Subject: Flying demonstrator for our hydrogen work

Hello,

Our institute develops fuel cells, and our partners want to see them fly. We need a hydrogen fuel cell multirotor drone that they can use for their own trials, as a pre-series of about 30 a year. Our technicians will build and look after them, so whatever runs empty in flight must be quick to change.

The fuel cell is to give 6.5 kW lastingly, in dry weather and air of up to 35 °C, and the power bus runs at 56 V. The drone carries a 5 kg payload, on a bracket with four M4 holes at 38 x 50 mm. We want 40 minutes of hover with that payload on one filling from our 35 MPa station. Without payload it should weigh 30 kg. For gusts we want a total thrust of at least twice the take-off weight.

If the fuel cell stops in the air, the pilot needs two minutes of powered flight to land. He must also be able to cut all drives and the hydrogen by radio. The craft has to be visible at dusk.

Ready to fly, it has to pass a hall door 2.3 m wide. For the road it goes into a crate 1.5 m square and 0.85 m high inside, with the propellers left on.

This is a premium product. Safety and flight time come before price, but 30 a year will not pay for large tools.

We have a general workshop with machining, sheet metal, welding, tube work, plastics printing and electronics assembly. Outside we use foundries, forges, moulders, composite makers, platers, stampers and the usual catalogue suppliers.

Please send us a design that we can build from.

Kind regards,
Head of the flight test group

# The design

**Forty kilos in the air**

The brief asks for 30 kg empty. My tally of the pieces comes to about 34.5 kg without leads and hydrogen, so I reckon with 40 kg with the payload; the leads may add a kilogram or two. Forty kilos are 392 N, or 98 N a rotor.

The 2.3 m door limits the rotors. Four discs with 0.2 m between tips could be 1.05 m across and would sweep 3.5 m². Six discs in the same width come to about 0.71 m each and 2.4 m². Ideal hover power goes with one over the root of the area, so six would need about a fifth more. I take four and accept that a lost rotor means a lost aircraft. It needs a parachute with its own battery that opens by itself and stops the rotors; its weight and lowest safe height have to be worked out, and below that height nobody may stand near. Folding propellers of 914 mm on a motor diagonal of 1,600 mm leave about 0.2 m between tips and are 2.05 m wide in all.

Each disc has 0.656 m². At 98 N the air passes it at √(98 / (2 x 1.225 x 0.656)) = 7.8 m/s, which makes 3.1 kW ideal for all four. If half of the stack's output ends as ideal lift, loaded hover takes about 6.2 kW. This leaves little of the 6.5 kW, and at 42 kg hover would take 6.7 kW, so the flight test has to confirm it.

**Getting the heat out of the stack**

Liquid cooling would make a smaller stack, but it adds a pump, coolant and a radiator that needs fans anyway. I cool with air through folded fins between the cells. Sixty cells of 223 cm² give 6.5 kW at 0.49 W/cm², about 45 V and 145 A. The heat is 145 A x 60 x (1.25 - 0.75 V) = 4.4 kW. Four 92 mm fans and the reaction air should take about 138 W/K, so the cells stand 32 K over the air.

The cooling air enters at the front grille, passes fins, fans and duct, and leaves through 52 slots at the rear, about 180 cm². A blower feeds the cathodes separately. A cell is 2.7 mm high, and the stack 188 mm over its end plates without their ribs.

One cell plate serves as anode and cathode: turned over, it feeds from the other two manifolds. With 122 in a drone, 3,660 a year pay for a small press tool. They are 0.05 mm titanium foil with gold on it, so that no oxide grows at the contacts. Ten M4 rods of 1,800 N press 190 x 162 mm with 0.58 MPa. The milled 7075 end plates have ribs from rod to rod, because a solid plate of that stiffness would be much heavier.

**Power when the stack cannot give it**

At full thrust the rotors draw about 480 A for seconds, while the converter gives 112 A. A 14-cell, 8 Ah, 50 C battery floats on the bus and gives the rest. The stack swings from 60 V idle to 41 V with worn cells, so it cannot share a bus with that battery directly. A buck-boost converter stands between them and gives 56 V.

A solid-state main switch feeds the plus bar of two copper bus bars. The receiver's stop relay, or a button at the tail for work on the ground, opens it and also shuts the normally closed hydrogen valves.

**Where the cylinder goes**

At 35 MPa an 11 litre cylinder holds about 260 g. It is 200 mm across and 480 long. Under the cover there is no room for it beside the stack, and on top it would have to come off before the cover could. So it hangs below the body in open air, in two printed saddles with buckled straps. A keel on the front saddle stops the cylinder's dome, and its fork holds the regulator's flats, so the cylinder neither slides nor turns. Seen from the front, the battery hangs on the left, the payload nuts lie across from it, and the converter sits in front with its own fan.

**Arms that ring below the rotors**

The body is two 2 mm plates of 7075, 58 mm apart. Carbon laminate would be lighter, but it would need bonded inserts where aluminium takes clinched nuts. Each arm is a bought 40 x 1.5 carbon tube, glued and cross-bolted in a milled 6061 socket between the plates.

Full thrust of 265 N acts 462 mm beyond the socket's sleeve. That is 122 N m on 1,680 mm³, or 73 MPa. The tube's maker has yet to confirm its strength in bending. At the plates, 265 N x 557 mm over 60 mm makes 2.5 kN. A 12 mm spigot in a reamed hole of each plate takes it, so the screws need not. On 12 x 1.5 mm that is 137 MPa; 6061 yields at about 275.

With 2.2 kg at its end the arm rings at about 29 Hz on a rigid root, and somewhat lower on the real body. Hover turns at about 35 to 38 Hz. To ring safely above that, the tube would have to be about 55 mm across and would nearly fill the body's depth. I stay below, and the rotors must not be held between 1,400 and 1,750 rpm.

**The four pods**

The propeller sits directly on an outrunner; a gearbox would add mass and wear. With a propeller efficiency of 0.7, loaded hover takes 1.1 kW at 2,250 rpm, or 4.6 N m, against 6 rated. Full thrust takes 4.9 kW at 3,700 rpm, or 12.5 N m, against a peak of 13. That rests on the assumed 0.7: under 0.68 the motor falls short, so its torque must be measured with the propeller. Stator, magnets and speed controller are bought; hub, ring, bell and shaft are turned. Two 6001 bearings carry the rotor, and the lower one takes the thrust against a shoulder.

Each blade turns on a steel bush between yoke and cap. Two disc springs press its root flat with 1,450 N, which holds about 19 N m. Loaded hover asks for 49 N x 0.29 m = 14 N m. At full thrust it is 38 N m, so the springs go flat and the cap takes the rest. Whether cap and pivot screw bear that together with the blade's centrifugal pull must still be worked out.

A slit clamp with three screws grips the arm, and a clear lamp closes its end. Two power leads and a CAN lead run inside each tube.

**Making and putting together**

At 30 a year I mill, turn, laser and bend the metal, and print ducts, saddles, walls and hoods in PA12. The cover is printed in two halves with a glued lap, to fit the printer. The skids are bent 25 x 1.5 tube. Square posts over their sockets pass the legs' moment to both plates.

Bus and avionics go on the bottom plate first, then arms, walls and landing gear, then the pods with their leads drawn through the arms. The stack is pressed and leak-tested by itself. It goes on the top plate with its duct, and that plate closes the body. Cylinder, battery and converter follow, then cover and propellers. For service, four screws and the antenna plugs free the cover. Straps hold the cylinder and the battery; one of them runs round both and must be opened for either.

**Against the brief**

Parachute, arm fuses and the lighter parts for the 40 kg limit are missed: the model doesn't have them yet, and they hold up its release.

- 6.5 kW lastingly: to be tested on the first stack.
- Air of 35 °C: new cells reach 67 °C by calculation, under the membrane's 75. Worn down to 39 V, they would reach 75 °C at full power in air of only about 31 °C. So they are replaced once they give no more than 41 V at full power: 159 A x 60 x (1.25 - 0.68 V) = 5.4 kW, or 39 K, which makes 74 °C. That leaves 1 K, so the 138 W/K must be measured on the first stack. At 75 °C the controller cuts the power back.
- 56 V bus: to be tested in steady flight with the battery charged. The converter holds it up to 112 A; loaded hover needs about 6.2 / 6.5 x 112 = 107 A, and 110 A in air of 35 °C. At full thrust, or while the battery charges, it falls toward 48 V.
- Payload: the four M4 nuts at 38 x 50 are met; the 2 mm floor under 5 kg is to be tested. 7075-T6 is too hard for common clinch nuts, so these must be of a kind for hard sheet.
- 40 minutes: to be tested. At 137 A the cells use 0.086 g/s, so 260 g last 50 minutes before purge losses. If only 35 % of the stack's output ends as ideal lift, loaded hover takes about 8.8 kW. The battery would then have to fill the gap, and the time would be missed.
- 30 kg: missed, at 34.5 kg plus leads and hydrogen. The aluminium plates are part of that. Lighter parts must make up for leads and parachute, and whether they can is still to be shown: in air of 35 °C, hover at 40 kg takes 6.2 x √(308 / 288) = 6.4 kW, so 40 kg is the limit. Will the institute accept the 35 kg that this leaves without payload?
- Twice the weight in thrust: 4 x 265 N over 392 N is 2.7 by the propellers' rating; to be tested.
- Two minutes without the stack: 414 Wh at 6.2 kW is 4 minutes; to be tested.
- Stop by radio: provided by the circuit; that the main switch opens under full current has to be tested.
- Visible at dusk: a lamp on each arm; to be tested. Their LEDs run near their limit in hot still air, so their current must be set by a measured temperature.
- Door: met, 2.05 m.
- Crate: met without the parachute, about 1.27 m square with the blades folded inward, and 735 mm high. With it, the height must be checked against the crate's 850 mm.
- Quick change: to be timed. The battery needs two straps and a plug; the cylinder needs three straps, the hose's coupling and two plugs. These sit at the regulator, because the leads of its valve and pressure sensor run to the controller under the cover and would otherwise hold the cylinder there. One has 2 poles and the other 3, so that they cannot be swapped. The cylinder can also be filled in place.
- Cost: not costed. The cell plates need a press tool of their own.

The arm branches have no fuses, so that none can stop a sound rotor; a short there rests on the battery fuse. A lead could burn before that opens, so each arm needs its own fuse, which must bear the 120 A of full thrust; its size has to be tested. The arms' frequency needs a tap test on the first airframe.

design.py (build123d, millimetres) builds the pieces and their assembly, and ends with product, the parts list, where each made piece names the folder of its shop programs. Its other words: bodies: what moves as one, the first standing still; joins: how the copies of a body hold; joints: a tree, each at 0 in the pose drawn; stops: copies that meet at the end of a range; cables: drawn only; order: each copy with the way it comes from, and how far; show: about six seconds of the product at work; yearly: how many are made in a year; spec: the ratings, loads, sizes and flows of such a product; drives: what moves each axis; tools: tool points with their payload; balances: it walks, flies, swims or balances. Part 1 of 5:

FILE: design.py
"""Hydrogen fuel cell quadcopter: 1600 mm motor diagonal, 914 mm folding propellers, 6.5 kW air-cooled stack."""
import math
from functools import cache

from build123d import *


CLEAR = {3: 3.4, 4: 4.5, 5: 5.5, 6: 6.6}  # clearance holes for metric screws
LEAD_IN = 0.5  # chamfer at bores, spigots and shaft ends
EDGE_BREAK = 0.3  # on both faces of the body plates, round rim and windows; drawn square
TAP_DEPTH, POCKET_R, WINDOW_R = 8, 3.2, 4  # blind threads; milled inside corners
INSERT_HOLE, INSERT_DEPTH = 5, 8  # for M4 x 6 heat-set inserts
CLINCH_HOLE, STANDOFF_HOLE = 5.4, 4.2  # for M4 clinch nuts and M3 clinch standoffs

# Centre body. Its frame has z = 0 under the bottom plate; on the ground it stands nose-up.
BODY_HEIGHT, BODY_PITCH = 378, 6
PLATE_T, DECK = 2, 62
BAY = DECK - 2 * PLATE_T
NOSE_Y, CHIN_Y, TAIL_Y, SIDE_X = -356, -320, 300, 176
NOSE_TOP = [(94, NOSE_Y), (142, -310), (142, -252)]
NOSE_BOTTOM = [(104, CHIN_Y), (142, -302), (142, -252)]
FLANK = [(SIDE_X, -210), (SIDE_X, 150), (185, 198)]
TAIL = [(146, 247), (146, 284), (130, TAIL_Y)]
WALL_T, CHIN_H, PLAN_R = 3, 26, 6
RIB_W, RIB_X, NOSE_RIB_Y, TAIL_RIB_Y = 12, 55, -311, 291
CHANNEL_T, CHANNEL_L, CHANNEL_Y, CHANNEL_FLANGE, CHANNEL_NUT, CHANNEL_PITCH = 1.2, 370, -5, 20, 12, 135
TAB_W, TAB_T, TAB_LOW, TAB_HIGH, TAB_SCREW, TAB_R = 36, 1.5, 24, 70, 38, 6
TAB_PLAY, TAB_KNEE, TAB_FLARE = 0.5, 32, 22  # the tabs stand off the body until their screws draw them in, and their ends are bent out to find it
STOP_X, STOP_D = 76, 16.2  # stop button in the tail wall
BOTTOM_WINDOWS = [(130, 60, 44, 130), (0, -152, 70, 64)]  # x, y, width, length
TOP_WINDOWS = [(0, 85, 170, 130), (0, 225, 150, 90), (0, -281, 130, 30), (128, 77, 50, 114), (-135, 64, 34, 88), (0, -80, 116, 142), (0, -334, 150, 20),
               (-131, -122, 38, 66)]  # the last one lies over the battery fuse
PAYLOAD_AT, PAYLOAD_PITCH = (124, -45), (38, 50)  # four M4 nuts, across from the battery
POWER_Y, POWER_SLOT = -240, (120, 26)  # way of the heavy leads through both plates
WHIP_AT, WHIP_HOLE, WHIP_EAR = [(-198, 182), (-197, 166)], 6.5, 10
WHIP_LEAN, WHIP_KNUCKLE, WHIP_L = (26, -15), 16, 112

# Arms
ARM_D, ARM_WALL = 40, 1.5  # standard-modulus carbon tube: on this body the arms ring well under the rotors' speed in hover
ARM_AZIMUTH, ARM_REACH, ARM_AXIS = 40, 530, 31
ARM_ROOT = {"front": (155, -226), "rear": (165, 222)}
ARM_RISE = {"front": -6, "rear": 3}
ARM_IN, ARM_PAST, ARM_BOLT = 46, 10, 26  # tube in the socket and past the motor axis; cross bolt
SOCKET_L, SOCKET_W, SOCKET_WAIST, SOCKET_RIB, SOCKET_R = 53, 54, 46, 12, 6.5
SOCKET_SCREWS = [(x, y) for x in (-7.5, -47) for y in (-22, 22)]
SOCKET_STEP_Y, SOCKET_STEP_H = 15, 8  # the waist is cut deeper over and under the bore
SPIGOT_X, SPIGOT_D, SPIGOT_PLAY, SPIGOT_H = -27, 12, 0.1, 1.8  # in a reamed hole of each plate: it takes the 2.5 kN of the arm's moment
SLEEVE_D, SLEEVE_L, SOCKET_BORE, CABLE_BORE = 50, 68, 40.1, 36
BAND_D, BAND_W, BAND_LUG, BAND_LUG_W, BAND_SCREW = 45, 9, 37, 9, 31
BAND_AT = {"front left": (428, 180), "front right": (322, 0)}  # place along the arm, turn about it

# Pod. Its frame is on the tube's axis under the motor, x outward.
CLAMP_IN, CLAMP_OUT, CLAMP_R, CLAMP_TOP, CLAMP_NECK = -92, 48, 24, 22, 41
LUG_W, LUG_LOW, LUG_HIGH, LUG_STEP, LUG_FILLET, SLIT = 16, -39, -30, -42, 8.5, 2
LUG_NOTCHES, LUG_NOTCH_D = (-81, -66), 7
PINCH_X, PINCH_Z, LOCATE_X, LENS_SCREW_X = (-30, 2, 34), -32.5, -4, 43
SEAM_X, SEAM_W, SEAM_DEPTH, SEAM_ARC, SEAM_SAW = -20, 1.5, 0.6, (-40, 20), 40  # a groove round each flank
WIRE_WINDOW = (26, 24, 26)  # x, length, width
HOUSING_IN, HOUSING_W, HOUSING_R, HOUSING_H, HOUSING_WALL, BOSS_D = -88, 70, 12, 21, 2, 9
FLOOR_SCREWS, FLOOR_TAP = [(x, y) for x in (-70, 40) for y in (-17, 17)], 7.2
MOTOR_SCREWS = [(x, y) for x in (-26, 26) for y in (-28.5, 28.5)]
HOOD_X, HOOD_L, HOOD_H, HOOD_WALL, HOOD_SINK, HOOD_TAP = -72, 32, 13, 1.6, 3, 10
HOOD_SCREWS = [(HOOD_X, y) for y in (-28.5, 28.5)]
PAD_X, PAD_L, PAD_W, PAD_H = -26, 64, 34, 6  # heat pad under the speed controller's transistors, with thermal paste
ESC_SCREWS = [(PAD_X - 24, 0), (PAD_X + 24, 0)]
ESC_X, ESC_L, ESC_W, BOARD_T = -21, 122, 44, 1.6
LID_T, LID_HOLE, CAP_WINDOW = 2, 22, (18, 44)
PHASES, PHASE_HOLE, BULLET_D, BULLET_IN, BULLET_SOCKET, POTTING_T = [(-36, y) for y in (-10, 0, 10)], 8, 5.5, 8, (7.5, 11), 2.5
ARM_TUBE_HOLES = [(-ARM_BOLT, CLEAR[5]), (ARM_REACH + LOCATE_X, 4.2)]
LID_Z = CLAMP_TOP + HOUSING_H
HUB_Z = LID_Z + LID_T
BULLET_Z, BULLET_L = CLAMP_TOP + PAD_H + BOARD_T + BULLET_SOCKET[1] - BULLET_IN, 17
LENS_D, LENS_L, LENS_EDGE, LENS_SPIGOT, LENS_BORE, LENS_SEAT, LENS_TAB = 46, 17, 8, 10, 30, 4, (9, 24, 42)
LENS_RINGS, LENS_RING, LENS_LEDGE, LENS_PLAY = (4, 8.5, 13), 1, 1.5, 0.3
LAMP_D, LAMP_LEAD = 29.6, (0, 9)

# Motor
CAN_D, CAN_BORE, CAN_LOW, CAN_HIGH = 104, 100.8, 50, 84
STATOR_D, STATOR_BORE, STATOR_Z, STATOR_H, SLOTS, POLES, AIR_GAP = 96, 58, 58, 20, 36, 42, 0.4
HUB_D, HUB_FLANGE, HUB_SHOULDER, HUB_WEB, HUB_HOLE, HUB_HOLE_R, HUB_FLOOR = 86, 7, 62, 23, 11, 21.5, 2.5
BEARING_D, BEARING_OD, BEARING_W = 12, 28, 8  # 6001-2RS
WAVE_D, WAVE_BORE, WAVE_T, WAVE_H = 27.6, 23, 0.3, 1.4  # wave washer at its working height: 40 N on the upper outer ring
MOTOR_TOP = STATOR_Z + STATOR_H
BEARING_Z = (HUB_Z + 1, MOTOR_TOP - BEARING_W)
BELL_SPIGOT, BELL_TOP, BELL_EDGE, BELL_WEB, BELL_RIM = 80, 89, 2, 85.5, 96
BELL_BOSS_D, BELL_BOSS, BELL_UNDER, RACE_D, VENT_D, VENT_R = 44, 92, 82, 16, 16, 35
BEARING_SLEEVE = (BEARING_D + 0.1, BEARING_Z[1] - BEARING_Z[0] - BEARING_W)  # bore, length
PILOT_D, PILOT_H, SHAFT_SHORT, SHAFT_TAP, WASHER_T = 20, 3, 0.5, 12, 2
SHAFT_SEAT, SHAFT_TIGHT = BEARING_D + 0.006, BEARING_D + 0.04  # ground: k5 in the bearings, pressed into the bell's reamed H7
BOND_PLAY = 0.04  # across a seat that takes retaining compound
PROP_SCREWS = [(x, y) for x in (-11, 11) for y in (-11, 11)]

# Propeller
PROP_D, PIVOT, ROOT_R, ROOT_T, SHIM_T = 914, 30, 14, 9, 0.5
YOKE_R, BUSH_D, BUSH_BORE = 4.2, 10, 6.1
DISC_D, DISC_BORE, DISC_T, DISC_FREE, DISC_GAP = 20, 10.2, 0.8, 1.35, 1.75  # two nested disc springs, DIN 2093 B 20: 1450 N in their gap
BUSH_L = ROOT_T + 2 * SHIM_T + DISC_GAP  # the pivot screw clamps the bush; the springs hold the root flat against 19 N m, and it folds at 2 N m
YOKE_W, YOKE_H, BLOCK_L, BLOCK_W, PROP_CAP_T = 29, 12, 31.4, 40, 3
BLADE_Z = BELL_BOSS + YOKE_H + SHIM_T + ROOT_T / 2
PROP_CAP_Z = BELL_BOSS + YOKE_H + BUSH_L
BLADE = [(8, 22, 7, 0), (22, 26, 8, 2), (45, 40, 7.5, 14), (75, 58, 7, 20), (110, 64, 6.5, 18.5), (170, 60, 5.5, 15), (240, 52, 4.5, 12),
         (310, 42, 3.5, 10), (370, 32, 2.8, 8.5), (410, 24, 2.2, 8), (PROP_D / 2 - PIVOT, 15, 1.6, 8)]  # station, chord, thickness, pitch angle
BLADE_DROOP = 8  # at the tip, at rest
# Arm: side, end, sense of rotation seen from above, angle at which its propeller stands
ARMS = {"front left": (-1, "front", 1, 123), "front right": (1, "front", -1, 40), "rear right": (1, "rear", 1, 84), "rear left": (-1, "rear", -1, 14)}

# Landing gear: each skid is one flat bent tube that leans inward and toes out a little
SKID_D, SKID_WALL, SKID_R, SKID_X, SKID_LEAN, SKID_TOE = 25, 1.5, 50, 181, 11.2, 1
FOOT_D, FOOT_Y, FOOT_ARC, FOOT_RIB, FOOT_RIBS, ARCH_H = 31, 345, 40, 14, 5, 104
LEG_RAKE, ARCH_SLOPE = {"front": 19, "rear": 25}, {"front": 27, "rear": 33}
LEG_END, LEG_BOLT, LEG_BORE = 10, 17, 25.2  # tube's end under the bottom plate, cross bolt from that end
LEG_CLAMP_L = 20  # a screw in each front socket's outer face presses the leg into its seat
LEG_BLOCK, LEG_BLOCK_R, LEG_BLOCK_X = (54, 38, 36), 8, 6
LEG_SHORT, LEG_LONG, LEG_TAP = [(-15, 14), (12, -14)], [(-15, -14), (12, 14)], 10  # screws from the bottom plate, and from the deck through the post
LEG_SCREWS = LEG_SHORT + LEG_LONG
LEG_POST, LEG_POST_WALL, LEG_POST_X = 40, 1.5, -1.5  # square tube that shares a leg's moment between both plates
BAR_D, BAR_WALL, BAR_Z, BAR_GAP, BAR_BOLT = 16, 1.5, 277, 16, 30
TEE_D, TEE_L, TEE_BRANCH_D, TEE_BRANCH_L, TEE_BOLT, TEE_PLAY = 33, 52, 24, 40, 15, 0.3
TEE_GRIP, TEE_BRANCH_GRIP = 34, 29  # between the seats of head and nut

# Cover, in the body's frame
COVER_T, COVER_RIM, COVER_SPLIT, COVER_LAP, GLUE_GAP = 2, 52, -32, 8, 0.2  # two halves with a glued lap, to fit the printer
COVER_FACE, COVER_BACK, COVER_EDGE = -340, 255, 9
# y, half width at the rim, half width at the shoulder, height of the ridges, height between them
CROWN = [(COVER_FACE, 121, 118, 289, 277), (-280, 119, 115, 287, 278), (-220, 117, 113, 286, 280), (-160, 116, 112, 289, 285), (-100, 115, 111, 295, 291),
         (-40, 115, 111, 302, 297), (20, 114, 110, 308, 303), (80, 113, 109, 313, 307), (140, 112, 107, 316, 310), (200, 110, 105, 312, 308), (COVER_BACK, 106, 100, 296, 293)]
SHOULDER_W, SHOULDER_H, RIDGE_FALL = 27, 32, 22
SKIRT_PLAN = [(96, -360), (146, -312), (146, -200), (146, 190), (150, 286), (132, 304)]
SKIRT_TOP_PLAN = [(98, -337), (129, -322), (110, -200), (106, 190), (102, 240), (90, 251)]
SKIRT_H, SKIRT_TOP = 78, 112
# height, half width, y of the front and rear corner, y where its walls run into the crown
BULGE = [(COVER_RIM, 180, -160, 160, -218, 215), (SKIRT_H, 180, -160, 160, -218, 215), (136, 174, -158, 144, -210, 204),
         (149, 169, -156, 141, -204, 202), (204, 106, -124, 196, -130, 202)]
BULGE_ROOT, BULGE_R = 96, 14
WEDGE = [(SKIRT_H - 6, 44, 64, -359), (262, 66, 77, -349), (274, 64, 74, -343)]  # height, half width of the face and of the root, y of the face
GRILLE_ROWS, GRILLE_TOP, GRILLE_PITCH, GRILLE_IN, GRILLE_OUT, VENT_W = 15, 244, 10.2, 8, (57, 44), 5
UPRIGHT_VENTS = [(81, 258, 81, 143), (93, 245, 93, 143), (105, 189, 105, 143), (81, 133, 79, 102), (93, 133, 91, 106), (105, 133, 105, 112), (67, 112, 73, 86)]
BACK_SLOT, BACK_PITCH, BACK_SLOTS = (37, 10), (40, 12.3), (4, 13)  # outlet grille, 180 cm2
BULGE_HOLE, BULGE_ROWS, BULGE_HOLES, BULGE_PITCH = 5.5, [(121, -45), (134, -72), (147, -99), (160, -126)], 9, 27
POSTS = {"front": (113, -308, 269), "rear": (94, 230, 288)}
POST_D, POST_H, POST_STUD, PILLAR_W, PILLAR_R, PILLAR_HOLES = 25, 58, 10, 38, 7, (270, 210)
NOTCHES = {"front": (-290, -146, DECK), "rear": (146, 264, DECK + 3)}  # the rim steps up over the arms

# Fuel cell stack. Its frame is under the lower end plate.
STACK_Y, BUFFER_H, BUFFER_D, BUFFER_STUD, BUFFER_TAP = -80, 15, 15, 10, 4
CELLS, CELL_L, CELL_W = 60, 190, 162  # closed cathodes that the blower feeds, 223 cm2 a cell: 0.38 W/cm2 in hover, 0.49 at the rated 6.5 kW
FOIL, GROOVE, MEA_T = 0.05, 0.3, 0.5
FIN_T, FIN_H, FIN_PITCH, FIN_WALLS = 0.06, 1.5, 2, 77
CELL_PITCH = MEA_T + FIN_H + 2 * (FOIL + GROOVE)
CHANNELS, CHANNEL_STEP, GROOVE_W, GROOVE_TAPER, EDGE_RIB_Y = 33, 4.5, 2.7, 60, CELL_W / 2 - 3.4
HEADER_X, HEADER_W, HEADER_STEP, HEADER_LINK = 73, 6, 8, 4  # each header has two lanes; every fourth channel runs on to the outer one
FEEDS, FEED_W, FEED_STEP, FEED_X, FEED_HOLE, FEED_DEPTH = 12, 3, 5.5, 80.6, 2, 0.2
FEED_GROOVE_X, FEED_GROOVE_L = 77.8, 8.6
PORT_X, PORT_Y, MANIFOLD_X, MANIFOLD_Y, MANIFOLD, MANIFOLD_R = 84, 60, 88.25, 42, (6.5, 68), 2
PORT_BOSS, PORT_BORE, PORT_DROP, PORT_TAP, PORT_SLOT, PORT_SLOT_DEPTH, FLANGE_X, DECK_PORT = 23.8, 24.4, 6, 10, 16, 8, 70, 29  # the bosses' play lets the acetal grow when it is warm
GASKET_W, GASKET_T = 18.9, 2.5  # squeezed to 2.1 between the flat ends of two cell plates (16 %)
END_L, END_W, END_T, END_R, END_SKIN = 198, CELL_W + 20, 10, 4, 1.2
END_WEB, END_WEB_Y, END_BOSS, END_BAY = 1.5, (-60, -30, 30, 60), 9, 400  # a bay of less area stays solid
END_RIB, END_CROWN, END_LAND, END_RAMP, SPINE_RAMP = 3, 22, 6, 20, 12  # deep ribs from rod to rod, which slope down to a land at each
ROD_X, END_ROD_X, ROD_L, ROD_SLEEVE = (-68, -24, 24, 68), 92, 195, (7, 4.2)
ROD_Y, ROD_NOTCH = (CELL_W + ROD_SLEEVE[0]) / 2, ROD_SLEEVE[0] + 0.2
SIDE_RODS, END_RODS = [(x, y) for x in ROD_X for y in (-ROD_Y, ROD_Y)], [(-END_ROD_X, 0), (END_ROD_X, 0)]
RODS = SIDE_RODS + END_RODS  # 1800 N each
CROWN_FOOT = (END_ROD_X - END_LAND, ROD_Y - END_LAND)
CROWN_TOP = (CROWN_FOOT[0] - SPINE_RAMP, CROWN_FOOT[1] - END_RAMP)
BUFFERS = [(x, y) for x in (-80, 80) for y in (1 - ROD_Y, ROD_Y - 1)]
SHROUD_SCREWS = [(x, ROD_Y + 2) for x in (-46, 46)]
G18, G38 = (9.73, 0.907), (16.66, 1.337)  # pipe threads G1/8 and G3/8: diameter, pitch
GAS_PORTS, AIR_PORTS = [(PORT_X, PORT_Y), (-PORT_X, -PORT_Y)], [(PORT_X, -PORT_Y), (-PORT_X, PORT_Y)]
INSULATOR_T, COLLECTOR_T, TERMINAL_X, TERMINAL_Y, TERMINAL_W = 0.5, 1, 46, -END_W / 2 - 11, 20
FLANGE_T, COLLECTOR_L = INSULATOR_T + COLLECTOR_T, 2 * FLANGE_X - 0.6
CELLS_Z = END_T + FLANGE_T
CELLS_H = (CELLS + 1) * CELL_PITCH + MEA_T
PACK_H = CELLS_H + 2 * FLANGE_T
STACK_PLAY = 1.75  # the rods' force sets the stack's height; all that spans it allows this much either way
SLEEVE_CUT = PACK_H - 0.2  # cut to the pressed stack
STACK_H = PACK_H + 2 * END_T
SHROUD_W, SHROUD_T, SHROUD_Y, SHROUD_LUG, FAN_PLATE_T = 194, 2.5, END_W / 2 + 35, 14, 7
SHOULDER_D, SHOULDER_L = 5, SHROUD_T + 2 * STACK_PLAY  # the upper lugs slide on shoulder screws
STACK_FAN = (92, 38, 82.5, 88, 40)  # side, depth, hole pitch, bore and hub
FAN_T, FAN_P, FAN_BORE = STACK_FAN[1:4]
FAN_FLANGE = 5
FANS = [(x, STACK_H / 2 + z) for z in (-47, 47) for x in (-47, 47)]
PROBE_FIN, PROBE_X, PROBE_NOTCH = CELLS // 2, -FIN_PITCH / 2, 3  # the thermistor lies in the middle fin, at its warm end
PROBE_Z = CELLS_Z + PROBE_FIN * CELL_PITCH + MEA_T + FOIL + GROOVE + FIN_T
MONITOR_X, MONITOR_SIZE, MONITOR_EAR, MONITOR_TAP = -88, (14, 16), 2, 5  # cell voltage monitor, in front of the left gaskets
# Exhaust duct, in the body's frame: it keeps the warm air from the stack's inlet side
DUCT_Y, DUCT_Z, DUCT_S, DUCT_SLEEVE, DUCT_WALL, DUCT_EAR_X = STACK_Y + SHROUD_Y, DECK + BUFFER_H + STACK_H / 2, 187, 72, 1.2, 100
OUTLET_Z, OUTLET_S, OUTLET_RIM, FOAM_T, FOAM_GAP = 195, 160, 8, 6, 4.3  # foam squeezed 28 %
OUTLET_Y, DUCT_FOOT_Y, DUCT_LEAD_Y = COVER_BACK - COVER_T - FOAM_GAP, 165, DUCT_Y + 56
DUCT_SENSOR_AT = (-30, DUCT_LEAD_Y)
BLOWER_AT, BLOWER_OUT, BLOWER_SCREWS = (139, -106, 100), 4, [(122, -140), (122, -70)]
HOSE_D, HOSE_BORE, HOSE_GRIP, HOSE_SWERVE = 20, 16, 16, (100, 220)  # reaction air; the outlet hose swerves between bus block and leg post
BARB_L, BARB_BORE, BARB_BEAD, BARB_LEAD = 23, 12, 0.4, 2.5  # hose barbs of the air fittings and the blower
BARB_Z = DECK + BUFFER_H - PORT_DROP - BARB_L
BLOWER_BARB, INLET_BARB, OUTLET_BARB = (BLOWER_AT[0] + BLOWER_OUT, BLOWER_AT[1]), *[(x, STACK_Y + y) for x, y in AIR_PORTS]
CLIP_BORE, CLIP_T, CLIP_W, CLIP_EAR, CLIP_Z = 19.4, 0.6, 7, (6, 3), 3  # ear clips, closed behind the barbs' beads
CONTROL_AT, CONTROL_SIZE, CONTROL_LIFT = (-136, 50), (56, 150), 8
CONTROL_SCREWS = [(x, y) for x in (-22, 22) for y in (-70, 70)]
# Sockets of the fuel cell controller
SOCKETS = {"purge": (-19, -58), "inlet": (-19, -45), "shut-off": (-19, -32), "tank": (-19, -20), "converter": (-19, -6), "switch": (-19, 8), "battery": (-19, 21), "link": (-19, 34), "supply": (-19, 53),
           "monitor": (19, -57), "thermistor": (19, -45), "roof leak": (19, -34), "fan 1": (19, -14), "fan 2": (19, 0), "fan 3": (19, 14), "fan 4": (19, 28), "duct leak": (19, 44), "blower": (19, 57)}
DECK_WAYS, DECK_HOLE, BLOWER_HOLE = [(-144, -44), (-120, -44)], 18, 22
# A hood keeps what falls through the cover's holes off the controller and the deck ways: outer and inner x, front and rear y, height at both x
SHIELD_X, SHIELD_Y, SHIELD_H, SHIELD_T, SHIELD_EAR = (-170, -109), (-60, 138), (54, 60), 1.5, 8
SHIELD_SCREWS = [(CONTROL_AT[0], SHIELD_Y[0] - SHIELD_EAR), (CONTROL_AT[0], SHIELD_Y[1] + SHIELD_EAR)]

# Bus and modules in the centre body
BUS_Y, BUS_SIZE, BUS_Z, BUS_ROW, BUS_COLUMNS = 30, (116, 28, 5), (20, 32), 8, (-40, -14, 14, 40)
BUS_HEAVY, BUS_AUXILIARY, KEY_HOLE = [(1, -1), (2, -1)], (2, 1), 11  # lugs by column and row; the arms have the outer columns
BUS_BLOCK, BUS_GRIP, BUS_SCREWS = (18, 42, 40), 6, [(5, -12), (5, 12)]
MODULES = {"switch": ((0, -72), (50, 64, 24)), "fuse": ((-131, -122), (26, 60, 24)), "sensor": ((-135, 0), (26, 40, 24)), "auxiliary": ((0, 122), (60, 50, 42))}
PILOT_AT, PILOT_SIZE, RADIO_AT, RADIO_SIZE, TAPE_T = (0, 205), (70, 44, 20), (0, 258), (76, 36, 16), 3
PLUG_AT, PLUG_SIZE, PLUG_EARS = (-128, 120), (32, 16), 22
LUG_T, LUG_L, HEAVY, LIGHT = 2, 26, 8, 5  # crimp lugs, and the leads that they take
SENSOR_HOLE = (-80, -200)
FLOOR_WAYS = [SENSOR_HOLE, *[(x, STACK_Y + y) for x, y in GAS_PORTS]]  # sensor leads, hydrogen and purge hose
EXHAUST_AT, PURGE_AT, PURGE_D, OVERBOARD_Y = (-74, 14), (-70, -16), 8, 345  # x and z of the two hoses that end behind the tail
GROMMET_LIP, GROMMET_BARB, GROMMET_T = 2, 0.6, 1.2

# Hydrogen cylinder and saddles; the cylinder lies level
TANK_D, TANK_Z, TANK_FRONT, TANK_REAR, TANK_WALL, NECK_D, NECK_L = 200, 238, -190, 290, 7, 36, 22  # length
REGULATOR_Y, REGULATOR_FLATS, COIL, VENT_X, SENSOR_L = -232, 24, (22, 30), 24, 80  # the coil of the shut-off valve stands on top
COIL_PLUG = (10, 25, 38)  # on the coil's left: diameter, length, height over the regulator's axis
SADDLE_Y, SADDLE_W, SADDLE_L, SADDLE_SCREW, SADDLE_SHELL, CUSHION_T, CUSHION_ARC = {"front": -60, "rear": 140}, 124, 34, 50, 4, 2, 70
KEEL_T, KEEL_RIB, KEEL_PLAY, KEEL_FOOT_Y, KEEL_SCREW, FORK_W, FORK_T, FORK_H = 8, 10, 0.3, -206, 13, 48, 6.4, 50  # stop and fork on the front saddle
SADDLE_POCKET, HEAD_ROOM = (80, 28, 3), 10  # for the screw heads under the floor
STRAP_T, STRAP_W, TANK_STRAP_W, BUCKLE, BUCKLE_ANGLE = 1.5, 22, 25, (26, 5), 25

# Battery, in a frame that leans with the legs
BATTERY_AT, BATTERY_LEAN, BATTERY, BATTERY_EDGE = (-152, -2, -91), 13, (88, 175, 128), 9
TRAY_T, TRAY_R, TRAY_FLANGE, TRAY_SHELF, TRAY_NUT, TRAY_PITCH, TRAY_WINDOW = 2.5, 2.5, 32, 76, 20, 70, (84, 124)
BATTERY_STRAP_X = 16
SHELF_WINDOW = (46, 96)  # between the pads
LINER, LINER_Y = (56, 20, 2), 66  # rubber pads between battery and tray

# Converter, placed by the middle of its front face; its frame is on the middle of its back
CONVERTER_AT, CONVERTER_TILT, CASE, CASE_R, CASE_WALL, CASE_FLOOR = (0, -362, 348), 18, (200, 134, 42), 5, 2.5, 15
CASE_SCREWS = [(x, y) for x in (-88, 0, 88) for y in (-59, 59)]
CASE_GROOVES, CASE_GROOVE, CASE_GROOVE_PITCH = (18, 13), (6, 12), 10  # crossed grooves leave cooling pins on the back: with the fan, 200 W warm it by 40 K
CASE_POCKET_R, CASE_EDGE = 5.2, 3
CASE_POSTS = [(-70, 0), (70, 0)]
CASE_BOARD_T, CASE_BOARD_SCREWS = 2, [(x, y) for x in (-85, 85) for y in (-50, 50)]
CASE_LID_T, LID_NOTCHES = 1.5, [(93, -8, 22, 72), (-93, 36, 20, 18), (-95, -32, 14, 18)]
CASE_LEADS, CASE_LEAD_HOLE, CASE_LEAD_Z = (12, -5, -22, -39), 11, 27
CASE_SLOTS, CASE_SLOT, CASE_SLOT_Z = (-72, 0, 72), (36, 8, 1), 34  # sunk in the top wall
CASE_PLUGS, CASE_PLUG_D = (30, -24), 12
CONVERTER_STRAP_X = 42
HANGER_R, CASE_FAN, CASE_FAN_Y, GUARD_T = 4.5, (60, 25, 50, 57, 28), 62, 1.6  # the fan's side, depth, hole pitch, bore and hub
CASE_FAN_SCREWS = [(u * CASE_FAN[2] / 2, CASE_FAN_Y + v * CASE_FAN[2] / 2) for u in (-1, 1) for v in (-1, 1)]  # their nuts lie where two grooves cross
STAY_X, STAY_Y, STAY_W, STAY_T, STAY_RING, STAY_TAP = 65, 27, 12, 10, 23, 9  # each stay's screw goes through the hanger into the case
CASE_STAYS = [(x, STAY_Y - CASE[1] / 2) for x in (-STAY_X, STAY_X)]
HANGER_T, HANGER_W, HANGER_TONGUE, HANGER_LIP, HANGER_FLANGE, HANGER_NUT, HANGER_SCREW_X, HANGER_EDGE = 3, 156, 56, 44, 58, 46, 16, 19


# ---------------------------------------------------------------- frames and small helpers
UP = (Align.CENTER, Align.CENTER, Align.MIN)
DOWN = (Align.CENTER, Align.CENTER, Align.MAX)
FLIP = Rot(180, 0, 0)
BODY = Pos(0, 0, BODY_HEIGHT) * Rot(-BODY_PITCH, 0, 0)
STACK = BODY * Pos(0, STACK_Y, DECK + BUFFER_H)
PACK = BODY * Pos(BATTERY_AT) * Rot(0, BATTERY_LEAN, 0)
CONVERTER = Pos(CONVERTER_AT) * Rot(90 + CONVERTER_TILT, 0, 0) * Pos(0, 0, -CASE[2] - CASE_LID_T)  # z from the case's back to its lid
TANK = Pos(0, 0, TANK_Z)


def sin(angle):
    return math.sin(math.radians(angle))


def cos(angle):
    return math.cos(math.radians(angle))


def tan(angle):
    return math.tan(math.radians(angle))


def point(frame, *xyz):
    return (frame * Pos(*xyz)).position


def way(frame, *xyz):
    return (point(frame, *xyz) - frame.position).normalized()


def in_body(frame):
    return BODY.inverse() * frame


def both_sides(half):
    """A closed outline from its right half, front to rear."""
    return [*half, *[(-x, y) for x, y in reversed(half)]]


def plan(half, radius, inset=0.0):
    """A symmetric plan with round corners, drawn in by inset."""
    with BuildSketch() as sketch:
        Polygon(*both_sides(half), align=None)
        if inset:
            offset(amount=-inset, kind=Kind.INTERSECTION)
        if radius:
            fillet(sketch.vertices(), radius)
    return sketch.sketch


def turned(*outline):
    """A half section (radius, height) to revolve about Z."""
    with BuildSketch(Plane.XZ) as sketch:
        Polygon(*outline, align=None)
    return sketch.sketch


def root_frame(name):
    """On the bottom plate at an arm socket's outer face, x along the arm in plan."""
    side, end = ARMS[name][:2]
    x, y = ARM_ROOT[end]
    azimuth = math.copysign(ARM_AZIMUTH, y)
    return BODY * Pos(side * x, y, PLATE_T) * Rot(0, 0, azimuth if side > 0 else 180 - azimuth)


def socket_axis(end):
    return Pos(0, 0, ARM_AXIS - PLATE_T) * Rot(0, -ARM_RISE[end], 0)


def arm_frame(name):
    return root_frame(name) * socket_axis(ARMS[name][1])


def pod_frame(name):
    return arm_frame(name) * Pos(ARM_REACH, 0, 0)


def skid_frame(side):
    """The skid's plane: x toward the tail, y up along its lean, the origin level with the feet's centre line."""
    return Pos(side * SKID_X, 0, FOOT_D / 2) * Rot(0, 0, side * SKID_TOE) * Rot(0, -side * SKID_LEAN, 0) * Location(Plane.YZ)


def leg_line(end):
    """In the skid's plane: where a leg leaves its foot bend, its direction, and its length up to the socket."""
    s, rake = (-1 if end == "front" else 1), LEG_RAKE[end]
    start = Vector(s * (FOOT_Y + SKID_R * cos(rake)), SKID_R * (1 + sin(rake)))
    along, frame = Vector(-s * sin(rake), cos(rake)), in_body(skid_frame(1))
    return start, along, (-LEG_END - point(frame, start).Z) / way(frame, along).Z


def leg_top(side, end):
    """In the body's frame: the upper end of a leg, and the leg's direction from there down."""
    start, along, length = leg_line(end)
    frame = in_body(skid_frame(side))
    return point(frame, start + along * length), -way(frame, along)


def leg_tilt(end):
    return math.degrees(math.acos(-leg_top(1, end)[1].Z))


def leg_socket_frame(side, end):
    """Under the bottom plate above the leg's end, x the way that the leg splays."""
    top, down = leg_top(side, end)
    return BODY * Pos(top.X, top.Y, 0) * Rot(0, 0, math.degrees(math.atan2(down.Y, down.X)))


def leg_axis(end):
    """In the leg socket: z runs from the leg's end down the leg."""
    return Pos(0, 0, -LEG_END) * Rot(0, 180 - leg_tilt(end), 0)


def leg_clamp():
    """In the front leg socket: under the head of the screw that bears on the leg, z outward."""
    return leg_axis("front") * Pos(-SKID_D / 2 - LEG_CLAMP_L, 0, LEG_BOLT) * Rot(0, -90, 0)


def tee_frame(side):
    """On a front leg at the cross bar: z up the leg, x toward the bar."""
    top, down = leg_top(side, "front")
    top, down = point(BODY, top), way(BODY, down)
    inward = Vector(-side, 0, 0)
    return Location(Plane(top + down * ((BAR_Z - top.Z) / down.Z), inward - down * inward.dot(down), -down))


TEE_ANGLE = way(tee_frame(1), 0, 0, 1).get_angle(Vector(-1, 0, 0))
TEE_BRANCH = Rot(0, TEE_ANGLE, 0)
BAR_L = 2 * (tee_frame(1).position.X - BAR_GAP)


def saddle_seat(end):
    """The bottom plate's underside, seen from the cylinder's axis under a saddle."""
    return Pos(0, 0, BODY_HEIGHT - SADDLE_Y[end] * tan(BODY_PITCH) - TANK_Z) * Rot(-BODY_PITCH, 0, 0)


def saddle_screws(end):
    return [(s * SADDLE_SCREW, 0) for s in (-1, 1)] + [(s * KEEL_SCREW, KEEL_FOOT_Y - SADDLE_Y[end]) for s in (-1, 1) if end == "front"]


def saddle_frame(end):
    return TANK * Pos(0, SADDLE_Y[end], 0)


# The battery tray's frame: on its back's outer face, at the underside of its shelf
TRAY_OFF = TRAY_T + LINER[2]
TRAY = PACK * Pos(BATTERY[0] / 2 + TRAY_OFF, 0, -BATTERY[2] / 2 - TRAY_OFF)
TRAY_H = -in_body(TRAY).position.Z / cos(BATTERY_LEAN)
TRAY_SEAT = Pos(0, 0, TRAY_H) * Rot(0, -BATTERY_LEAN, 0)
TRAY_CORNERS = [(-TRAY_SHELF, 0), (0, 0), (0, TRAY_H), (-TRAY_FLANGE * cos(BATTERY_LEAN), TRAY_H - TRAY_FLANGE * sin(BATTERY_LEAN))]
TRAY_WINDOW_Z = BATTERY[2] + TRAY_OFF + 20 - TRAY_WINDOW[1] / 2
TRAY_NUTS = [TRAY_SEAT * Pos(-TRAY_NUT, k * TRAY_PITCH, 0) for k in (-1, 0, 1)]
# The converter hanger's frame: on the face that the case lies on, at the top of its lip
HANGER = CONVERTER * Pos(0, -CASE[1] / 2, 0)
HANGER_ANGLE = CONVERTER_TILT + BODY_PITCH
HANGER_H = -in_body(HANGER).position.Z / cos(HANGER_ANGLE)
HANGER_SEAT = Pos(0, HANGER_H, 0) * Rot(-90 - HANGER_ANGLE, 0, 0)
HANGER_CORNERS = [(HANGER_H - HANGER_FLANGE * sin(HANGER_ANGLE), -HANGER_FLANGE * cos(HANGER_ANGLE)), (HANGER_H, 0), (0, 0), (0, HANGER_LIP)]
HANGER_MIDDLE = HANGER_H / 2 - 3
HANGER_BAR = (HANGER.inverse() * Pos(0, tee_frame(1).position.Y, BAR_Z)).position
HANGER_NUTS = [HANGER_SEAT * Pos(x, HANGER_NUT, 0) for x in (-HANGER_SCREW_X, HANGER_SCREW_X)]


def xy(frame):
    at = in_body(frame).position
    return at.X, at.Y


def module_screws(name):
    (x, y), (width, length, _) = MODULES[name]
    return [(x, y + s * (length / 2 - 10)) for s in (-1, 1)]


def bus_block_frame(side):
    return BODY * Pos(side * BUS_SIZE[0] / 2, BUS_Y, PLATE_T) * Rot(0, 0, 90 - 90 * side)


# Screw places on the two plates
ARM_HOLES = [xy(root_frame(name) * Pos(at)) for name in ARMS for at in SOCKET_SCREWS]
SPIGOT_HOLES = [xy(root_frame(name) * Pos(SPIGOT_X, 0)) for name in ARMS]
LEG_FRAMES = [leg_socket_frame(side, end) for side in (-1, 1) for end in LEG_RAKE]
LEG_HOLES, POST_HOLES = ([xy(frame * Pos(at)) for frame in LEG_FRAMES for at in screws] for screws in (LEG_SHORT, LEG_LONG))
PAYLOAD_HOLES = [(PAYLOAD_AT[0] + u * PAYLOAD_PITCH[0] / 2, PAYLOAD_AT[1] + v * PAYLOAD_PITCH[1] / 2) for u in (-1, 1) for v in (-1, 1)]
KEY_HOLES = [(BUS_COLUMNS[column], BUS_Y + row * BUS_ROW) for column, row in (*BUS_HEAVY, BUS_AUXILIARY, *[(c, r) for c in (0, 3) for r in (-1, 1)])]  # under the plus bar's screws
WALL_HOLES = [(x, y) for y in (NOSE_RIB_Y, TAIL_RIB_Y) for x in (-RIB_X, RIB_X)]
CHANNEL_HOLES = [(side * (SIDE_X - CHANNEL_NUT), CHANNEL_Y + k * CHANNEL_PITCH) for side in (-1, 1) for k in (-1, 0, 1)]
SADDLE_HOLES = [xy(saddle_frame(end) * saddle_seat(end) * Pos(at)) for end in SADDLE_Y for at in saddle_screws(end)]
TRAY_HOLES = [xy(TRAY * at) for at in TRAY_NUTS]
HANGER_HOLES = [xy(HANGER * at) for at in HANGER_NUTS]
BUS_HOLES = [xy(bus_block_frame(side) * Pos(at)) for side in (-1, 1) for at in BUS_SCREWS]
MODULE_HOLES = [at for name in MODULES for at in module_screws(name)]
PLUG_HOLES = [(PLUG_AT[0] + x, PLUG_AT[1]) for x in (-PLUG_EARS, PLUG_EARS)]
BUFFER_HOLES = [(x, STACK_Y + y) for x, y in BUFFERS] + [(0, DUCT_FOOT_Y)]
CONTROL_HOLES = [(CONTROL_AT[0] + x, CONTROL_AT[1] + y) for x, y in CONTROL_SCREWS]


# ---------------------------------------------------------------- centre body
def make_bottom_plate():
    with BuildPart() as plate:
        with BuildSketch():
            add(plan(NOSE_BOTTOM + FLANK + TAIL, PLAN_R))
            SlotCenterPoint(((WHIP_AT[0][0] + WHIP_AT[1][0]) / 2, (WHIP_AT[0][1] + WHIP_AT[1][1]) / 2), WHIP_AT[0], 2 * WHIP_EAR)  # ear for the whip antennas
            Polygon(WHIP_AT[0], WHIP_AT[1], (-SIDE_X + WHIP_EAR, FLANK[1][1]), (-SIDE_X, FLANK[2][1]), align=None)
            with Locations(*ARM_HOLES, *LEG_HOLES, *POST_HOLES, *WALL_HOLES, *CHANNEL_HOLES, *SADDLE_HOLES, *TRAY_HOLES, *HANGER_HOLES, *BUS_HOLES, *MODULE_HOLES, *PLUG_HOLES):
                Circle(CLEAR[4] / 2, mode=Mode.SUBTRACT)
            with Locations(*SPIGOT_HOLES):
                Circle(SPIGOT_D / 2, mode=Mode.SUBTRACT)
            with Locations(*PAYLOAD_HOLES):
                Circle(CLINCH_HOLE / 2, mode=Mode.SUBTRACT)
            with Locations(*KEY_HOLES):
                Circle(KEY_HOLE / 2, mode=Mode.SUBTRACT)
            with Locations(*WHIP_AT):
                Circle(WHIP_HOLE / 2, mode=Mode.SUBTRACT)
            with Locations(*FLOOR_WAYS):
                Circle(DECK_HOLE / 2, mode=Mode.SUBTRACT)
            with Locations((0, POWER_Y)):
                SlotOverall(*POWER_SLOT, mode=Mode.SUBTRACT)
            with Locations(PLUG_AT):
                RectangleRounded(PLUG_SIZE[0] + 0.6, PLUG_SIZE[1] + 0.6, 2, mode=Mode.SUBTRACT)
            for x, y, width, length in BOTTOM_WINDOWS:
                with Locations((x, y)):
                    RectangleRounded(width, length, PLAN_R, mode=Mode.SUBTRACT)
        extrude(amount=PLATE_T)
    return plate.part

def make_top_plate():
    with BuildPart() as plate:
        with BuildSketch():
            add(plan(NOSE_TOP + FLANK + TAIL, PLAN_R))
            with Locations(*ARM_HOLES, *POST_HOLES, *WALL_HOLES, *CHANNEL_HOLES, *BUFFER_HOLES, *BLOWER_SCREWS):
                Circle(CLEAR[4] / 2, mode=Mode.SUBTRACT)
            with Locations(*SPIGOT_HOLES):
                Circle(SPIGOT_D / 2, mode=Mode.SUBTRACT)
            with Locations(*SHIELD_SCREWS):
                Circle(CLINCH_HOLE / 2, mode=Mode.SUBTRACT)
            with Locations(*CONTROL_HOLES):
                Circle(STANDOFF_HOLE / 2, mode=Mode.SUBTRACT)
            with Locations(*DECK_WAYS):
                Circle(DECK_HOLE / 2, mode=Mode.SUBTRACT)
            with Locations(BLOWER_BARB):
                Circle(BLOWER_HOLE / 2, mode=Mode.SUBTRACT)
            with Locations((0, POWER_Y)):
                SlotOverall(*POWER_SLOT, mode=Mode.SUBTRACT)
            with Locations(*[(x, STACK_Y + y) for x, y in GAS_PORTS + AIR_PORTS]):  # valves and fittings hang through here
                Circle(DECK_PORT / 2, mode=Mode.SUBTRACT)
            for x, y, width, length in TOP_WINDOWS:
                with Locations((x, y)):
                    RectangleRounded(width, length, PLAN_R, mode=Mode.SUBTRACT)
        extrude(amount=PLATE_T)
    return plate.part


def end_wall(upper, lower, rib_y, face_y):
    """A wall round one end of the body, from arm socket to arm socket, with two ribs and a boss for the inserts."""
    s, edge = math.copysign(1, face_y), min((y for _, y in upper), key=abs)
    closed = (lambda half: half + [(half[-1][0], 0)]) if s < 0 else (lambda half: [(half[0][0], 0)] + half)
    levels = [(0, lower), (CHIN_H - PLATE_T, upper), (BAY, upper)]
    shape = lambda inset: loft([Pos(0, 0, z) * plan(closed([p for p in half if p[1] != edge]), PLAN_R - inset, inset) for z, half in levels], ruled=True)
    outer, inner = shape(0), shape(WALL_T)
    with BuildPart() as wall:
        with Locations(*[(x, rib_y + s * (BAY - RIB_W) / 2, 0) for x in (-RIB_X, RIB_X)]):
            Box(RIB_W, BAY, BAY, align=UP)
        with Locations((0, face_y, TAB_SCREW - PLATE_T)):
            Box(RIB_W, 2 * RIB_W, RIB_W)
        add(outer, mode=Mode.INTERSECT)
        add(outer - inner)
        split(bisect_by=Plane((0, edge, 0), z_dir=(0, s, 0)))
        with Locations(*[Pos(x, rib_y, z) * turn for x in (-RIB_X, RIB_X) for z, turn in ((BAY, Rot()), (0, FLIP))], Pos(0, face_y, TAB_SCREW - PLATE_T) * Rot(-90 * s, 0, 0)):
            Cylinder(INSERT_HOLE / 2, INSERT_DEPTH, align=DOWN, mode=Mode.SUBTRACT)
        if s > 0:
            with Locations(Pos(STOP_X, face_y, BAY / 2) * Rot(90, 0, 0)):
                Cylinder(STOP_D / 2, 4 * WALL_T, mode=Mode.SUBTRACT)
            with Locations(Pos(EXHAUST_AT[0], face_y, EXHAUST_AT[1] - PLATE_T) * Rot(90, 0, 0)):
                Cylinder(HOSE_D / 2 + 0.1, 4 * WALL_T, mode=Mode.SUBTRACT)
    return wall.part


def make_nose_wall():
    return end_wall(NOSE_TOP, NOSE_BOTTOM, NOSE_RIB_Y, NOSE_Y)


def make_tail_wall():
    return end_wall(TAIL, TAIL, TAIL_RIB_Y, TAIL_Y)


def sheet_section(plane, corners, thickness, radius):
    """The section of a bent sheet: corners lie on its outer face, and the metal is to the left of them."""
    corners = [Vector(c) for c in corners]
    runs = [(b - a).normalized() for a, b in zip(corners, corners[1:])]
    normals = [Vector(-r.Y, r.X) for r in runs]
    mitres = [normals[0], *[(a + b) / (1 + a.dot(b)) for a, b in zip(normals, normals[1:])], normals[-1]]
    inner = [c + m * thickness for c, m in zip(corners, mitres)]
    with BuildSketch(plane) as sketch:
        Polygon(*[(p.X, p.Y) for p in corners + inner[::-1]], align=None)
        for k in range(1, len(corners) - 1):
            left = runs[k - 1].cross(runs[k]).Z > 0
            for at, r in ((corners[k], radius + thickness * left), (inner[k], radius + thickness * (not left))):
                fillet(sketch.vertices().sort_by_distance(at)[0], r)
    return sketch.sketch


def make_side_channel():
    with BuildPart() as channel:
        extrude(sheet_section(Plane.XZ, [(-CHANNEL_FLANGE, 0), (0, 0), (0, BAY), (-CHANNEL_FLANGE, BAY)], CHANNEL_T, CHANNEL_T), CHANNEL_L / 2, both=True)
        with Locations(*[(-CHANNEL_NUT, k * CHANNEL_PITCH, BAY / 2) for k in (-1, 0, 1)]):
            Cylinder(CLINCH_HOLE / 2, BAY, mode=Mode.SUBTRACT)
        with Locations(Pos(0, 0, TAB_SCREW - PLATE_T) * Rot(0, 90, 0)):
            Cylinder(CLINCH_HOLE / 2, 4 * CHANNEL_T, mode=Mode.SUBTRACT)
    return channel.part


def make_leg_post():
    with BuildPart() as post:
        with BuildSketch():
            Rectangle(LEG_POST, LEG_POST)
            Rectangle(LEG_POST - 2 * LEG_POST_WALL, LEG_POST - 2 * LEG_POST_WALL, mode=Mode.SUBTRACT)
        extrude(amount=BAY)
    return post.part


def make_bus_bar():
    with BuildPart() as bar:
        with BuildSketch():
            RectangleRounded(*BUS_SIZE[:2], 1)
            with Locations(*[(x, y) for x in BUS_COLUMNS for y in (-BUS_ROW, BUS_ROW)]):
                Circle(5 / 2, mode=Mode.SUBTRACT)  # M5
        extrude(amount=BUS_SIZE[2])
    return bar.part


def make_bus_block():
    with BuildPart() as block:
        with Locations((BUS_BLOCK[0] / 2 - BUS_GRIP, 0, 0)):
            Box(*BUS_BLOCK, align=UP)
        fillet(block.edges().filter_by(Axis.Z), 2)
        with Locations(*[(-BUS_GRIP, 0, z - PLATE_T + BUS_SIZE[2] / 2) for z in BUS_Z]):  # pockets for the bars' ends
            Box(2 * BUS_GRIP, BUS_SIZE[1] + 0.3, BUS_SIZE[2] + 0.3, mode=Mode.SUBTRACT)
        with Locations(*BUS_SCREWS):
            Cylinder(INSERT_HOLE / 2, INSERT_DEPTH, align=UP, mode=Mode.SUBTRACT)
    return block.part


# ---------------------------------------------------------------- arms
def socket_waist(inner):
    with BuildSketch() as waist, Locations(*[(-SOCKET_L / 2 - 1, s * (inner + SOCKET_RIB)) for s in (-1, 1)]):
        RectangleRounded(SOCKET_L - 2 * SOCKET_RIB + 1, 2 * SOCKET_RIB, SOCKET_R)
    return waist.sketch


def arm_socket(end):
    axis = socket_axis(end) * Rot(0, 90, 0)
    with BuildPart() as socket:
        with BuildSketch():
            with Locations((SOCKET_RIB - SOCKET_L, 0)):
                Rectangle(2 * SOCKET_L, SOCKET_W, align=(Align.CENTER, Align.CENTER))
            with Locations((-SOCKET_L, 0)):
                Rectangle(2 * SOCKET_L, SOCKET_W, align=(Align.MAX, Align.CENTER), mode=Mode.SUBTRACT)
        extrude(amount=BAY)
        extrude(socket_waist(SOCKET_WAIST / 2), BAY, mode=Mode.SUBTRACT)
        for z in (0, BAY - SOCKET_STEP_H):
            extrude(Pos(0, 0, z) * socket_waist(SOCKET_STEP_Y), SOCKET_STEP_H, mode=Mode.SUBTRACT)
        split(bisect_by=Plane(axis), keep=Keep.BOTTOM)
        with Locations(axis):
            Cylinder(SLEEVE_D / 2, SLEEVE_L, align=UP)
            Cylinder(CABLE_BORE / 2, 3 * SOCKET_L, mode=Mode.SUBTRACT)
        with Locations(axis * Pos(0, 0, -ARM_IN)):
            Cylinder(SOCKET_BORE / 2, ARM_IN + SLEEVE_L, align=UP, mode=Mode.SUBTRACT)
        chamfer([e for e in socket.edges().filter_by(GeomType.CIRCLE) if (e.arc_center - point(axis, 0, 0, SLEEVE_L)).length < 0.01], LEAD_IN)
        with Locations(socket_axis(end) * Pos(-ARM_BOLT, 0, 0) * Rot(90, 0, 0)):
            Cylinder(5.1 / 2, SOCKET_W, mode=Mode.SUBTRACT)
        with Locations(*[Pos(x, y, z) * turn for x, y in SOCKET_SCREWS for z, turn in ((BAY, Rot()), (0, FLIP))]):
            Cylinder(4 / 2, TAP_DEPTH, align=DOWN, mode=Mode.SUBTRACT)  # M4
        spigot = (SPIGOT_D - SPIGOT_PLAY) / 2
        with Locations(Pos(SPIGOT_X, 0, BAY), Pos(SPIGOT_X, 0, 0) * FLIP):
            add(revolve(turned((0, 0), (spigot, 0), (spigot, SPIGOT_H - 0.3), (spigot - 0.3, SPIGOT_H), (0, SPIGOT_H)), Axis.Z, mode=Mode.PRIVATE))
    return socket.part


def make_front_arm_socket():
    return arm_socket("front")


def make_rear_arm_socket():
    return arm_socket("rear")


def make_arm_tube():
    """Bought cut to length; its two cross holes are drilled through socket and clamp."""
    with BuildPart() as tube:
        with BuildSketch(Plane.YZ.offset(-ARM_IN)):
            Circle(ARM_D / 2)
            Circle(ARM_D / 2 - ARM_WALL, mode=Mode.SUBTRACT)
        extrude(amount=ARM_IN + ARM_REACH + ARM_PAST)
        for x, d in ARM_TUBE_HOLES:
            with Locations(Pos(x, 0, 0) * Rot(90, 0, 0)):
                Cylinder(d / 2, 2 * ARM_D, mode=Mode.SUBTRACT)
    return tube.part


def make_arm_band():
    with BuildPart() as band:
        with BuildSketch(Plane.YZ):
            Circle(BAND_D / 2)
            with Locations((0, BAND_LUG / 2)):
                RectangleRounded(BAND_LUG_W, BAND_LUG, 1)
            Circle(ARM_D / 2, mode=Mode.SUBTRACT)
            with Locations((0, BAND_LUG / 2)):
                Rectangle(SLIT, BAND_LUG, mode=Mode.SUBTRACT)
        extrude(amount=BAND_W / 2, both=True)
        with Locations(Pos(0, 0, BAND_SCREW) * Rot(90, 0, 0)):
            Cylinder(CLEAR[4] / 2, BAND_LUG_W, mode=Mode.SUBTRACT)
    return band.part


# ---------------------------------------------------------------- pod
def clamp_section():
    with BuildSketch() as section:
        Circle(CLAMP_R)
        Rectangle(CLAMP_NECK, CLAMP_R, align=(Align.CENTER, Align.MIN))
        Rectangle(LUG_W, -LUG_LOW, align=(Align.CENTER, Align.MAX))
        fillet([v for v in section.vertices() if abs(math.hypot(v.X, v.Y) - CLAMP_R) < 0.01 and min(abs(v.X), abs(v.Y)) > 1], LUG_FILLET)
        with Locations((0, CLAMP_TOP)):
            Rectangle(3 * CLAMP_R, CLAMP_R, align=(Align.CENTER, Align.MIN), mode=Mode.SUBTRACT)
    return section.sketch


def clamp_relief(notches=True):
    """What is cut from the lug's inner half, seen from the side."""
    with BuildSketch() as relief:
        Polygon((CLAMP_IN - LUG_W, LUG_HIGH), (CLAMP_IN - LUG_W, LUG_LOW - LUG_W), (LUG_STEP + LUG_W, LUG_LOW - LUG_W), (LUG_STEP + LUG_LOW - LUG_HIGH, LUG_HIGH), align=None)
        fillet(relief.vertices().group_by(Axis.Y)[-1].sort_by(Axis.X)[-1], LUG_FILLET)
        if notches:
            with Locations(*[(x, LUG_HIGH) for x in LUG_NOTCHES]):
                Circle(LUG_NOTCH_D / 2)
    return relief.sketch


def clamp_seam():
    """The sweep of the saw that grooves the flanks."""
    with BuildSketch() as seam:
        for start in (SEAM_ARC[0], 180 - SEAM_ARC[1]):
            with BuildLine(mode=Mode.PRIVATE) as path:
                CenterArc((0, 0), CLAMP_R - SEAM_DEPTH + SEAM_SAW / 2, start, SEAM_ARC[1] - SEAM_ARC[0])
            SlotArc(path.wire(), SEAM_SAW)
    return seam.sketch


def make_pod_clamp():
    with BuildPart() as clamp:
        extrude(Plane.YZ.offset(CLAMP_IN) * clamp_section(), CLAMP_OUT - CLAMP_IN)
        extrude(Plane.XZ * clamp_relief(), CLAMP_R, both=True, mode=Mode.SUBTRACT)
        with BuildSketch(Plane.XY):
            Polygon((CLAMP_IN, 0), (CLAMP_OUT, 0), (CLAMP_OUT, CABLE_BORE / 2 + LEAD_IN), (CLAMP_OUT - LEAD_IN, CABLE_BORE / 2), (ARM_PAST, CABLE_BORE / 2), (ARM_PAST, SOCKET_BORE / 2),
                    (CLAMP_IN + LEAD_IN, SOCKET_BORE / 2), (CLAMP_IN, SOCKET_BORE / 2 + LEAD_IN), align=None)
        revolve(axis=Axis.X, mode=Mode.SUBTRACT)
        Box(-2 * CLAMP_IN, SLIT, -LUG_LOW, align=DOWN, mode=Mode.SUBTRACT)
        extrude(Plane.YZ.offset(SEAM_X) * clamp_seam(), SEAM_W, dir=(-1, 0, 0), mode=Mode.SUBTRACT)
        with BuildSketch(), Locations((WIRE_WINDOW[0], 0)):
            RectangleRounded(*WIRE_WINDOW[1:], WINDOW_R)
        extrude(amount=CLAMP_TOP, mode=Mode.SUBTRACT)
        with Locations(*[Pos(x, 0, PINCH_Z) * Rot(90, 0, 0) for x in PINCH_X]):
            Cylinder(CLEAR[4] / 2, LUG_W, align=UP, mode=Mode.SUBTRACT)
            Cylinder(4 / 2, LUG_W, align=DOWN, mode=Mode.SUBTRACT)  # M4
        for x, d in ((LOCATE_X, 4), (LENS_SCREW_X, 3)):  # M4 and M3, both sides
            with Locations(Pos(x, 0, 0) * Rot(90, 0, 0)):
                Cylinder(d / 2, 2 * CLAMP_R, mode=Mode.SUBTRACT)
        with Locations(*[(x, y, CLAMP_TOP) for x, y in FLOOR_SCREWS]):
            Cylinder(4 / 2, FLOOR_TAP, align=DOWN, mode=Mode.SUBTRACT)  # M4
    return clamp.part


def housing_plan(inset=0.0):
    with BuildSketch() as sketch, Locations(((HOUSING_IN + CLAMP_OUT) / 2, 0)):
        RectangleRounded(CLAMP_OUT - HOUSING_IN - 2 * inset, HOUSING_W - 2 * inset, HOUSING_R - inset)
    return sketch.sketch


def room(outline, bosses, boss_d, radius):
    """A milled room: the outline less screw bosses that stand against its walls."""
    with BuildSketch() as sketch:
        add(outline)
        for x, y in bosses:
            with Locations((x, y + math.copysign(boss_d / 2, y))):
                SlotOverall(2 * boss_d, boss_d, rotation=90, mode=Mode.SUBTRACT)
        offset(amount=-radius)
        offset(amount=radius)
    return sketch.sketch


def make_controller_housing():
    with BuildPart() as housing:
        extrude(housing_plan(), HOUSING_H)
        extrude(Pos(0, 0, HOUSING_WALL) * room(housing_plan(HOUSING_WALL), MOTOR_SCREWS + HOOD_SCREWS, BOSS_D, POCKET_R), HOUSING_H, dir=(0, 0, 1), mode=Mode.SUBTRACT)
        with BuildSketch(), Locations((PAD_X, 0)):
            RectangleRounded(PAD_L, PAD_W, WINDOW_R)
        extrude(amount=PAD_H)
        with BuildSketch():
            with Locations((WIRE_WINDOW[0], 0)):
                RectangleRounded(*WIRE_WINDOW[1:], WINDOW_R)
            with Locations(*FLOOR_SCREWS, *MOTOR_SCREWS):
                Circle(CLEAR[4] / 2)
            with Locations(*ESC_SCREWS):
                Circle(3 / 2)  # M3
        extrude(amount=HOUSING_H, mode=Mode.SUBTRACT)
        with Locations(*[(x, y, HOUSING_H) for x, y in HOOD_SCREWS]):
            Cylinder(4 / 2, HOOD_TAP, align=DOWN, mode=Mode.SUBTRACT)  # M4
    return housing.part


def make_housing_lid():
    with BuildPart() as lid:
        with BuildSketch():
            add(housing_plan())
            Circle(LID_HOLE / 2, mode=Mode.SUBTRACT)
            with Locations(*MOTOR_SCREWS, *HOOD_SCREWS):
                Circle(CLEAR[4] / 2, mode=Mode.SUBTRACT)
            with Locations(*PHASES):
                Circle(PHASE_HOLE / 2 + 0.15, mode=Mode.SUBTRACT)
            with Locations((HOOD_X, 0)):
                RectangleRounded(*CAP_WINDOW, WINDOW_R, mode=Mode.SUBTRACT)
        extrude(amount=LID_T)
    return lid.part


def make_capacitor_hood():
    with BuildPart() as hood:
        extrude(housing_plan(), HOOD_H)
        split(bisect_by=Plane.YZ.offset(HOUSING_IN + HOOD_L), keep=Keep.BOTTOM)
        chamfer(hood.edges().group_by(Axis.Z)[-1], 1)
        with BuildSketch(), Locations((HOOD_X, 0)):
            RectangleRounded(HOOD_L - 4 * HOOD_WALL, CAP_WINDOW[1], WINDOW_R)
        extrude(amount=HOOD_H - HOOD_WALL, mode=Mode.SUBTRACT)
        with Locations(*[(x, y, HOOD_H) for x, y in HOOD_SCREWS]):
            CounterBoreHole(CLEAR[4] / 2, 4, HOOD_SINK)
    return hood.part


def lens_plan():
    with BuildSketch() as sketch:
        Circle(LENS_D / 2)
        with Locations((0, -LENS_TAB[2] / 2)):
            RectangleRounded(LENS_TAB[1], LENS_TAB[2], WINDOW_R)
        fillet([v for v in sketch.vertices() if abs(math.hypot(v.X, v.Y) - LENS_D / 2) < 0.01 and v.Y < -1], YOKE_R)
    return sketch.sketch


def make_lamp_lens():
    """Along z from the clamp's end; its tab points to -y."""
    inner = LENS_BORE / 2 - LENS_LEDGE
    with BuildPart() as lens:
        Cylinder(LENS_D / 2, LENS_L, align=UP)
        fillet(lens.edges().sort_by(Axis.Z)[-1], LENS_EDGE)
        extrude(lens_plan(), LENS_TAB[0])
        Cylinder((CABLE_BORE - LENS_PLAY) / 2, LENS_SPIGOT, align=DOWN)
        chamfer(lens.edges().sort_by(Axis.Z)[0], LEAD_IN)
        revolve(turned((0, -LENS_SPIGOT), (LENS_BORE / 2, -LENS_SPIGOT), (LENS_BORE / 2, LENS_SEAT), (inner, LENS_SEAT), (inner, LENS_L - WALL_T), (0, LENS_L - WALL_T)), Axis.Z, mode=Mode.SUBTRACT)
        for r in LENS_RINGS:  # prism rings spread the light
            revolve(turned((r - LENS_RING, LENS_L), (r, LENS_L - LENS_RING), (r + LENS_RING, LENS_L)), Axis.Z, mode=Mode.SUBTRACT)
        with Locations(Pos(0, 0, LENS_SCREW_X - CLAMP_OUT) * Rot(0, 90, 0)):
            Cylinder(3.2 / 2, CABLE_BORE, mode=Mode.SUBTRACT)
    return lens.part


def make_lamp_board():
    with BuildPart() as board:
        Cylinder(LAMP_D / 2, BOARD_T, align=UP)
    return board.part
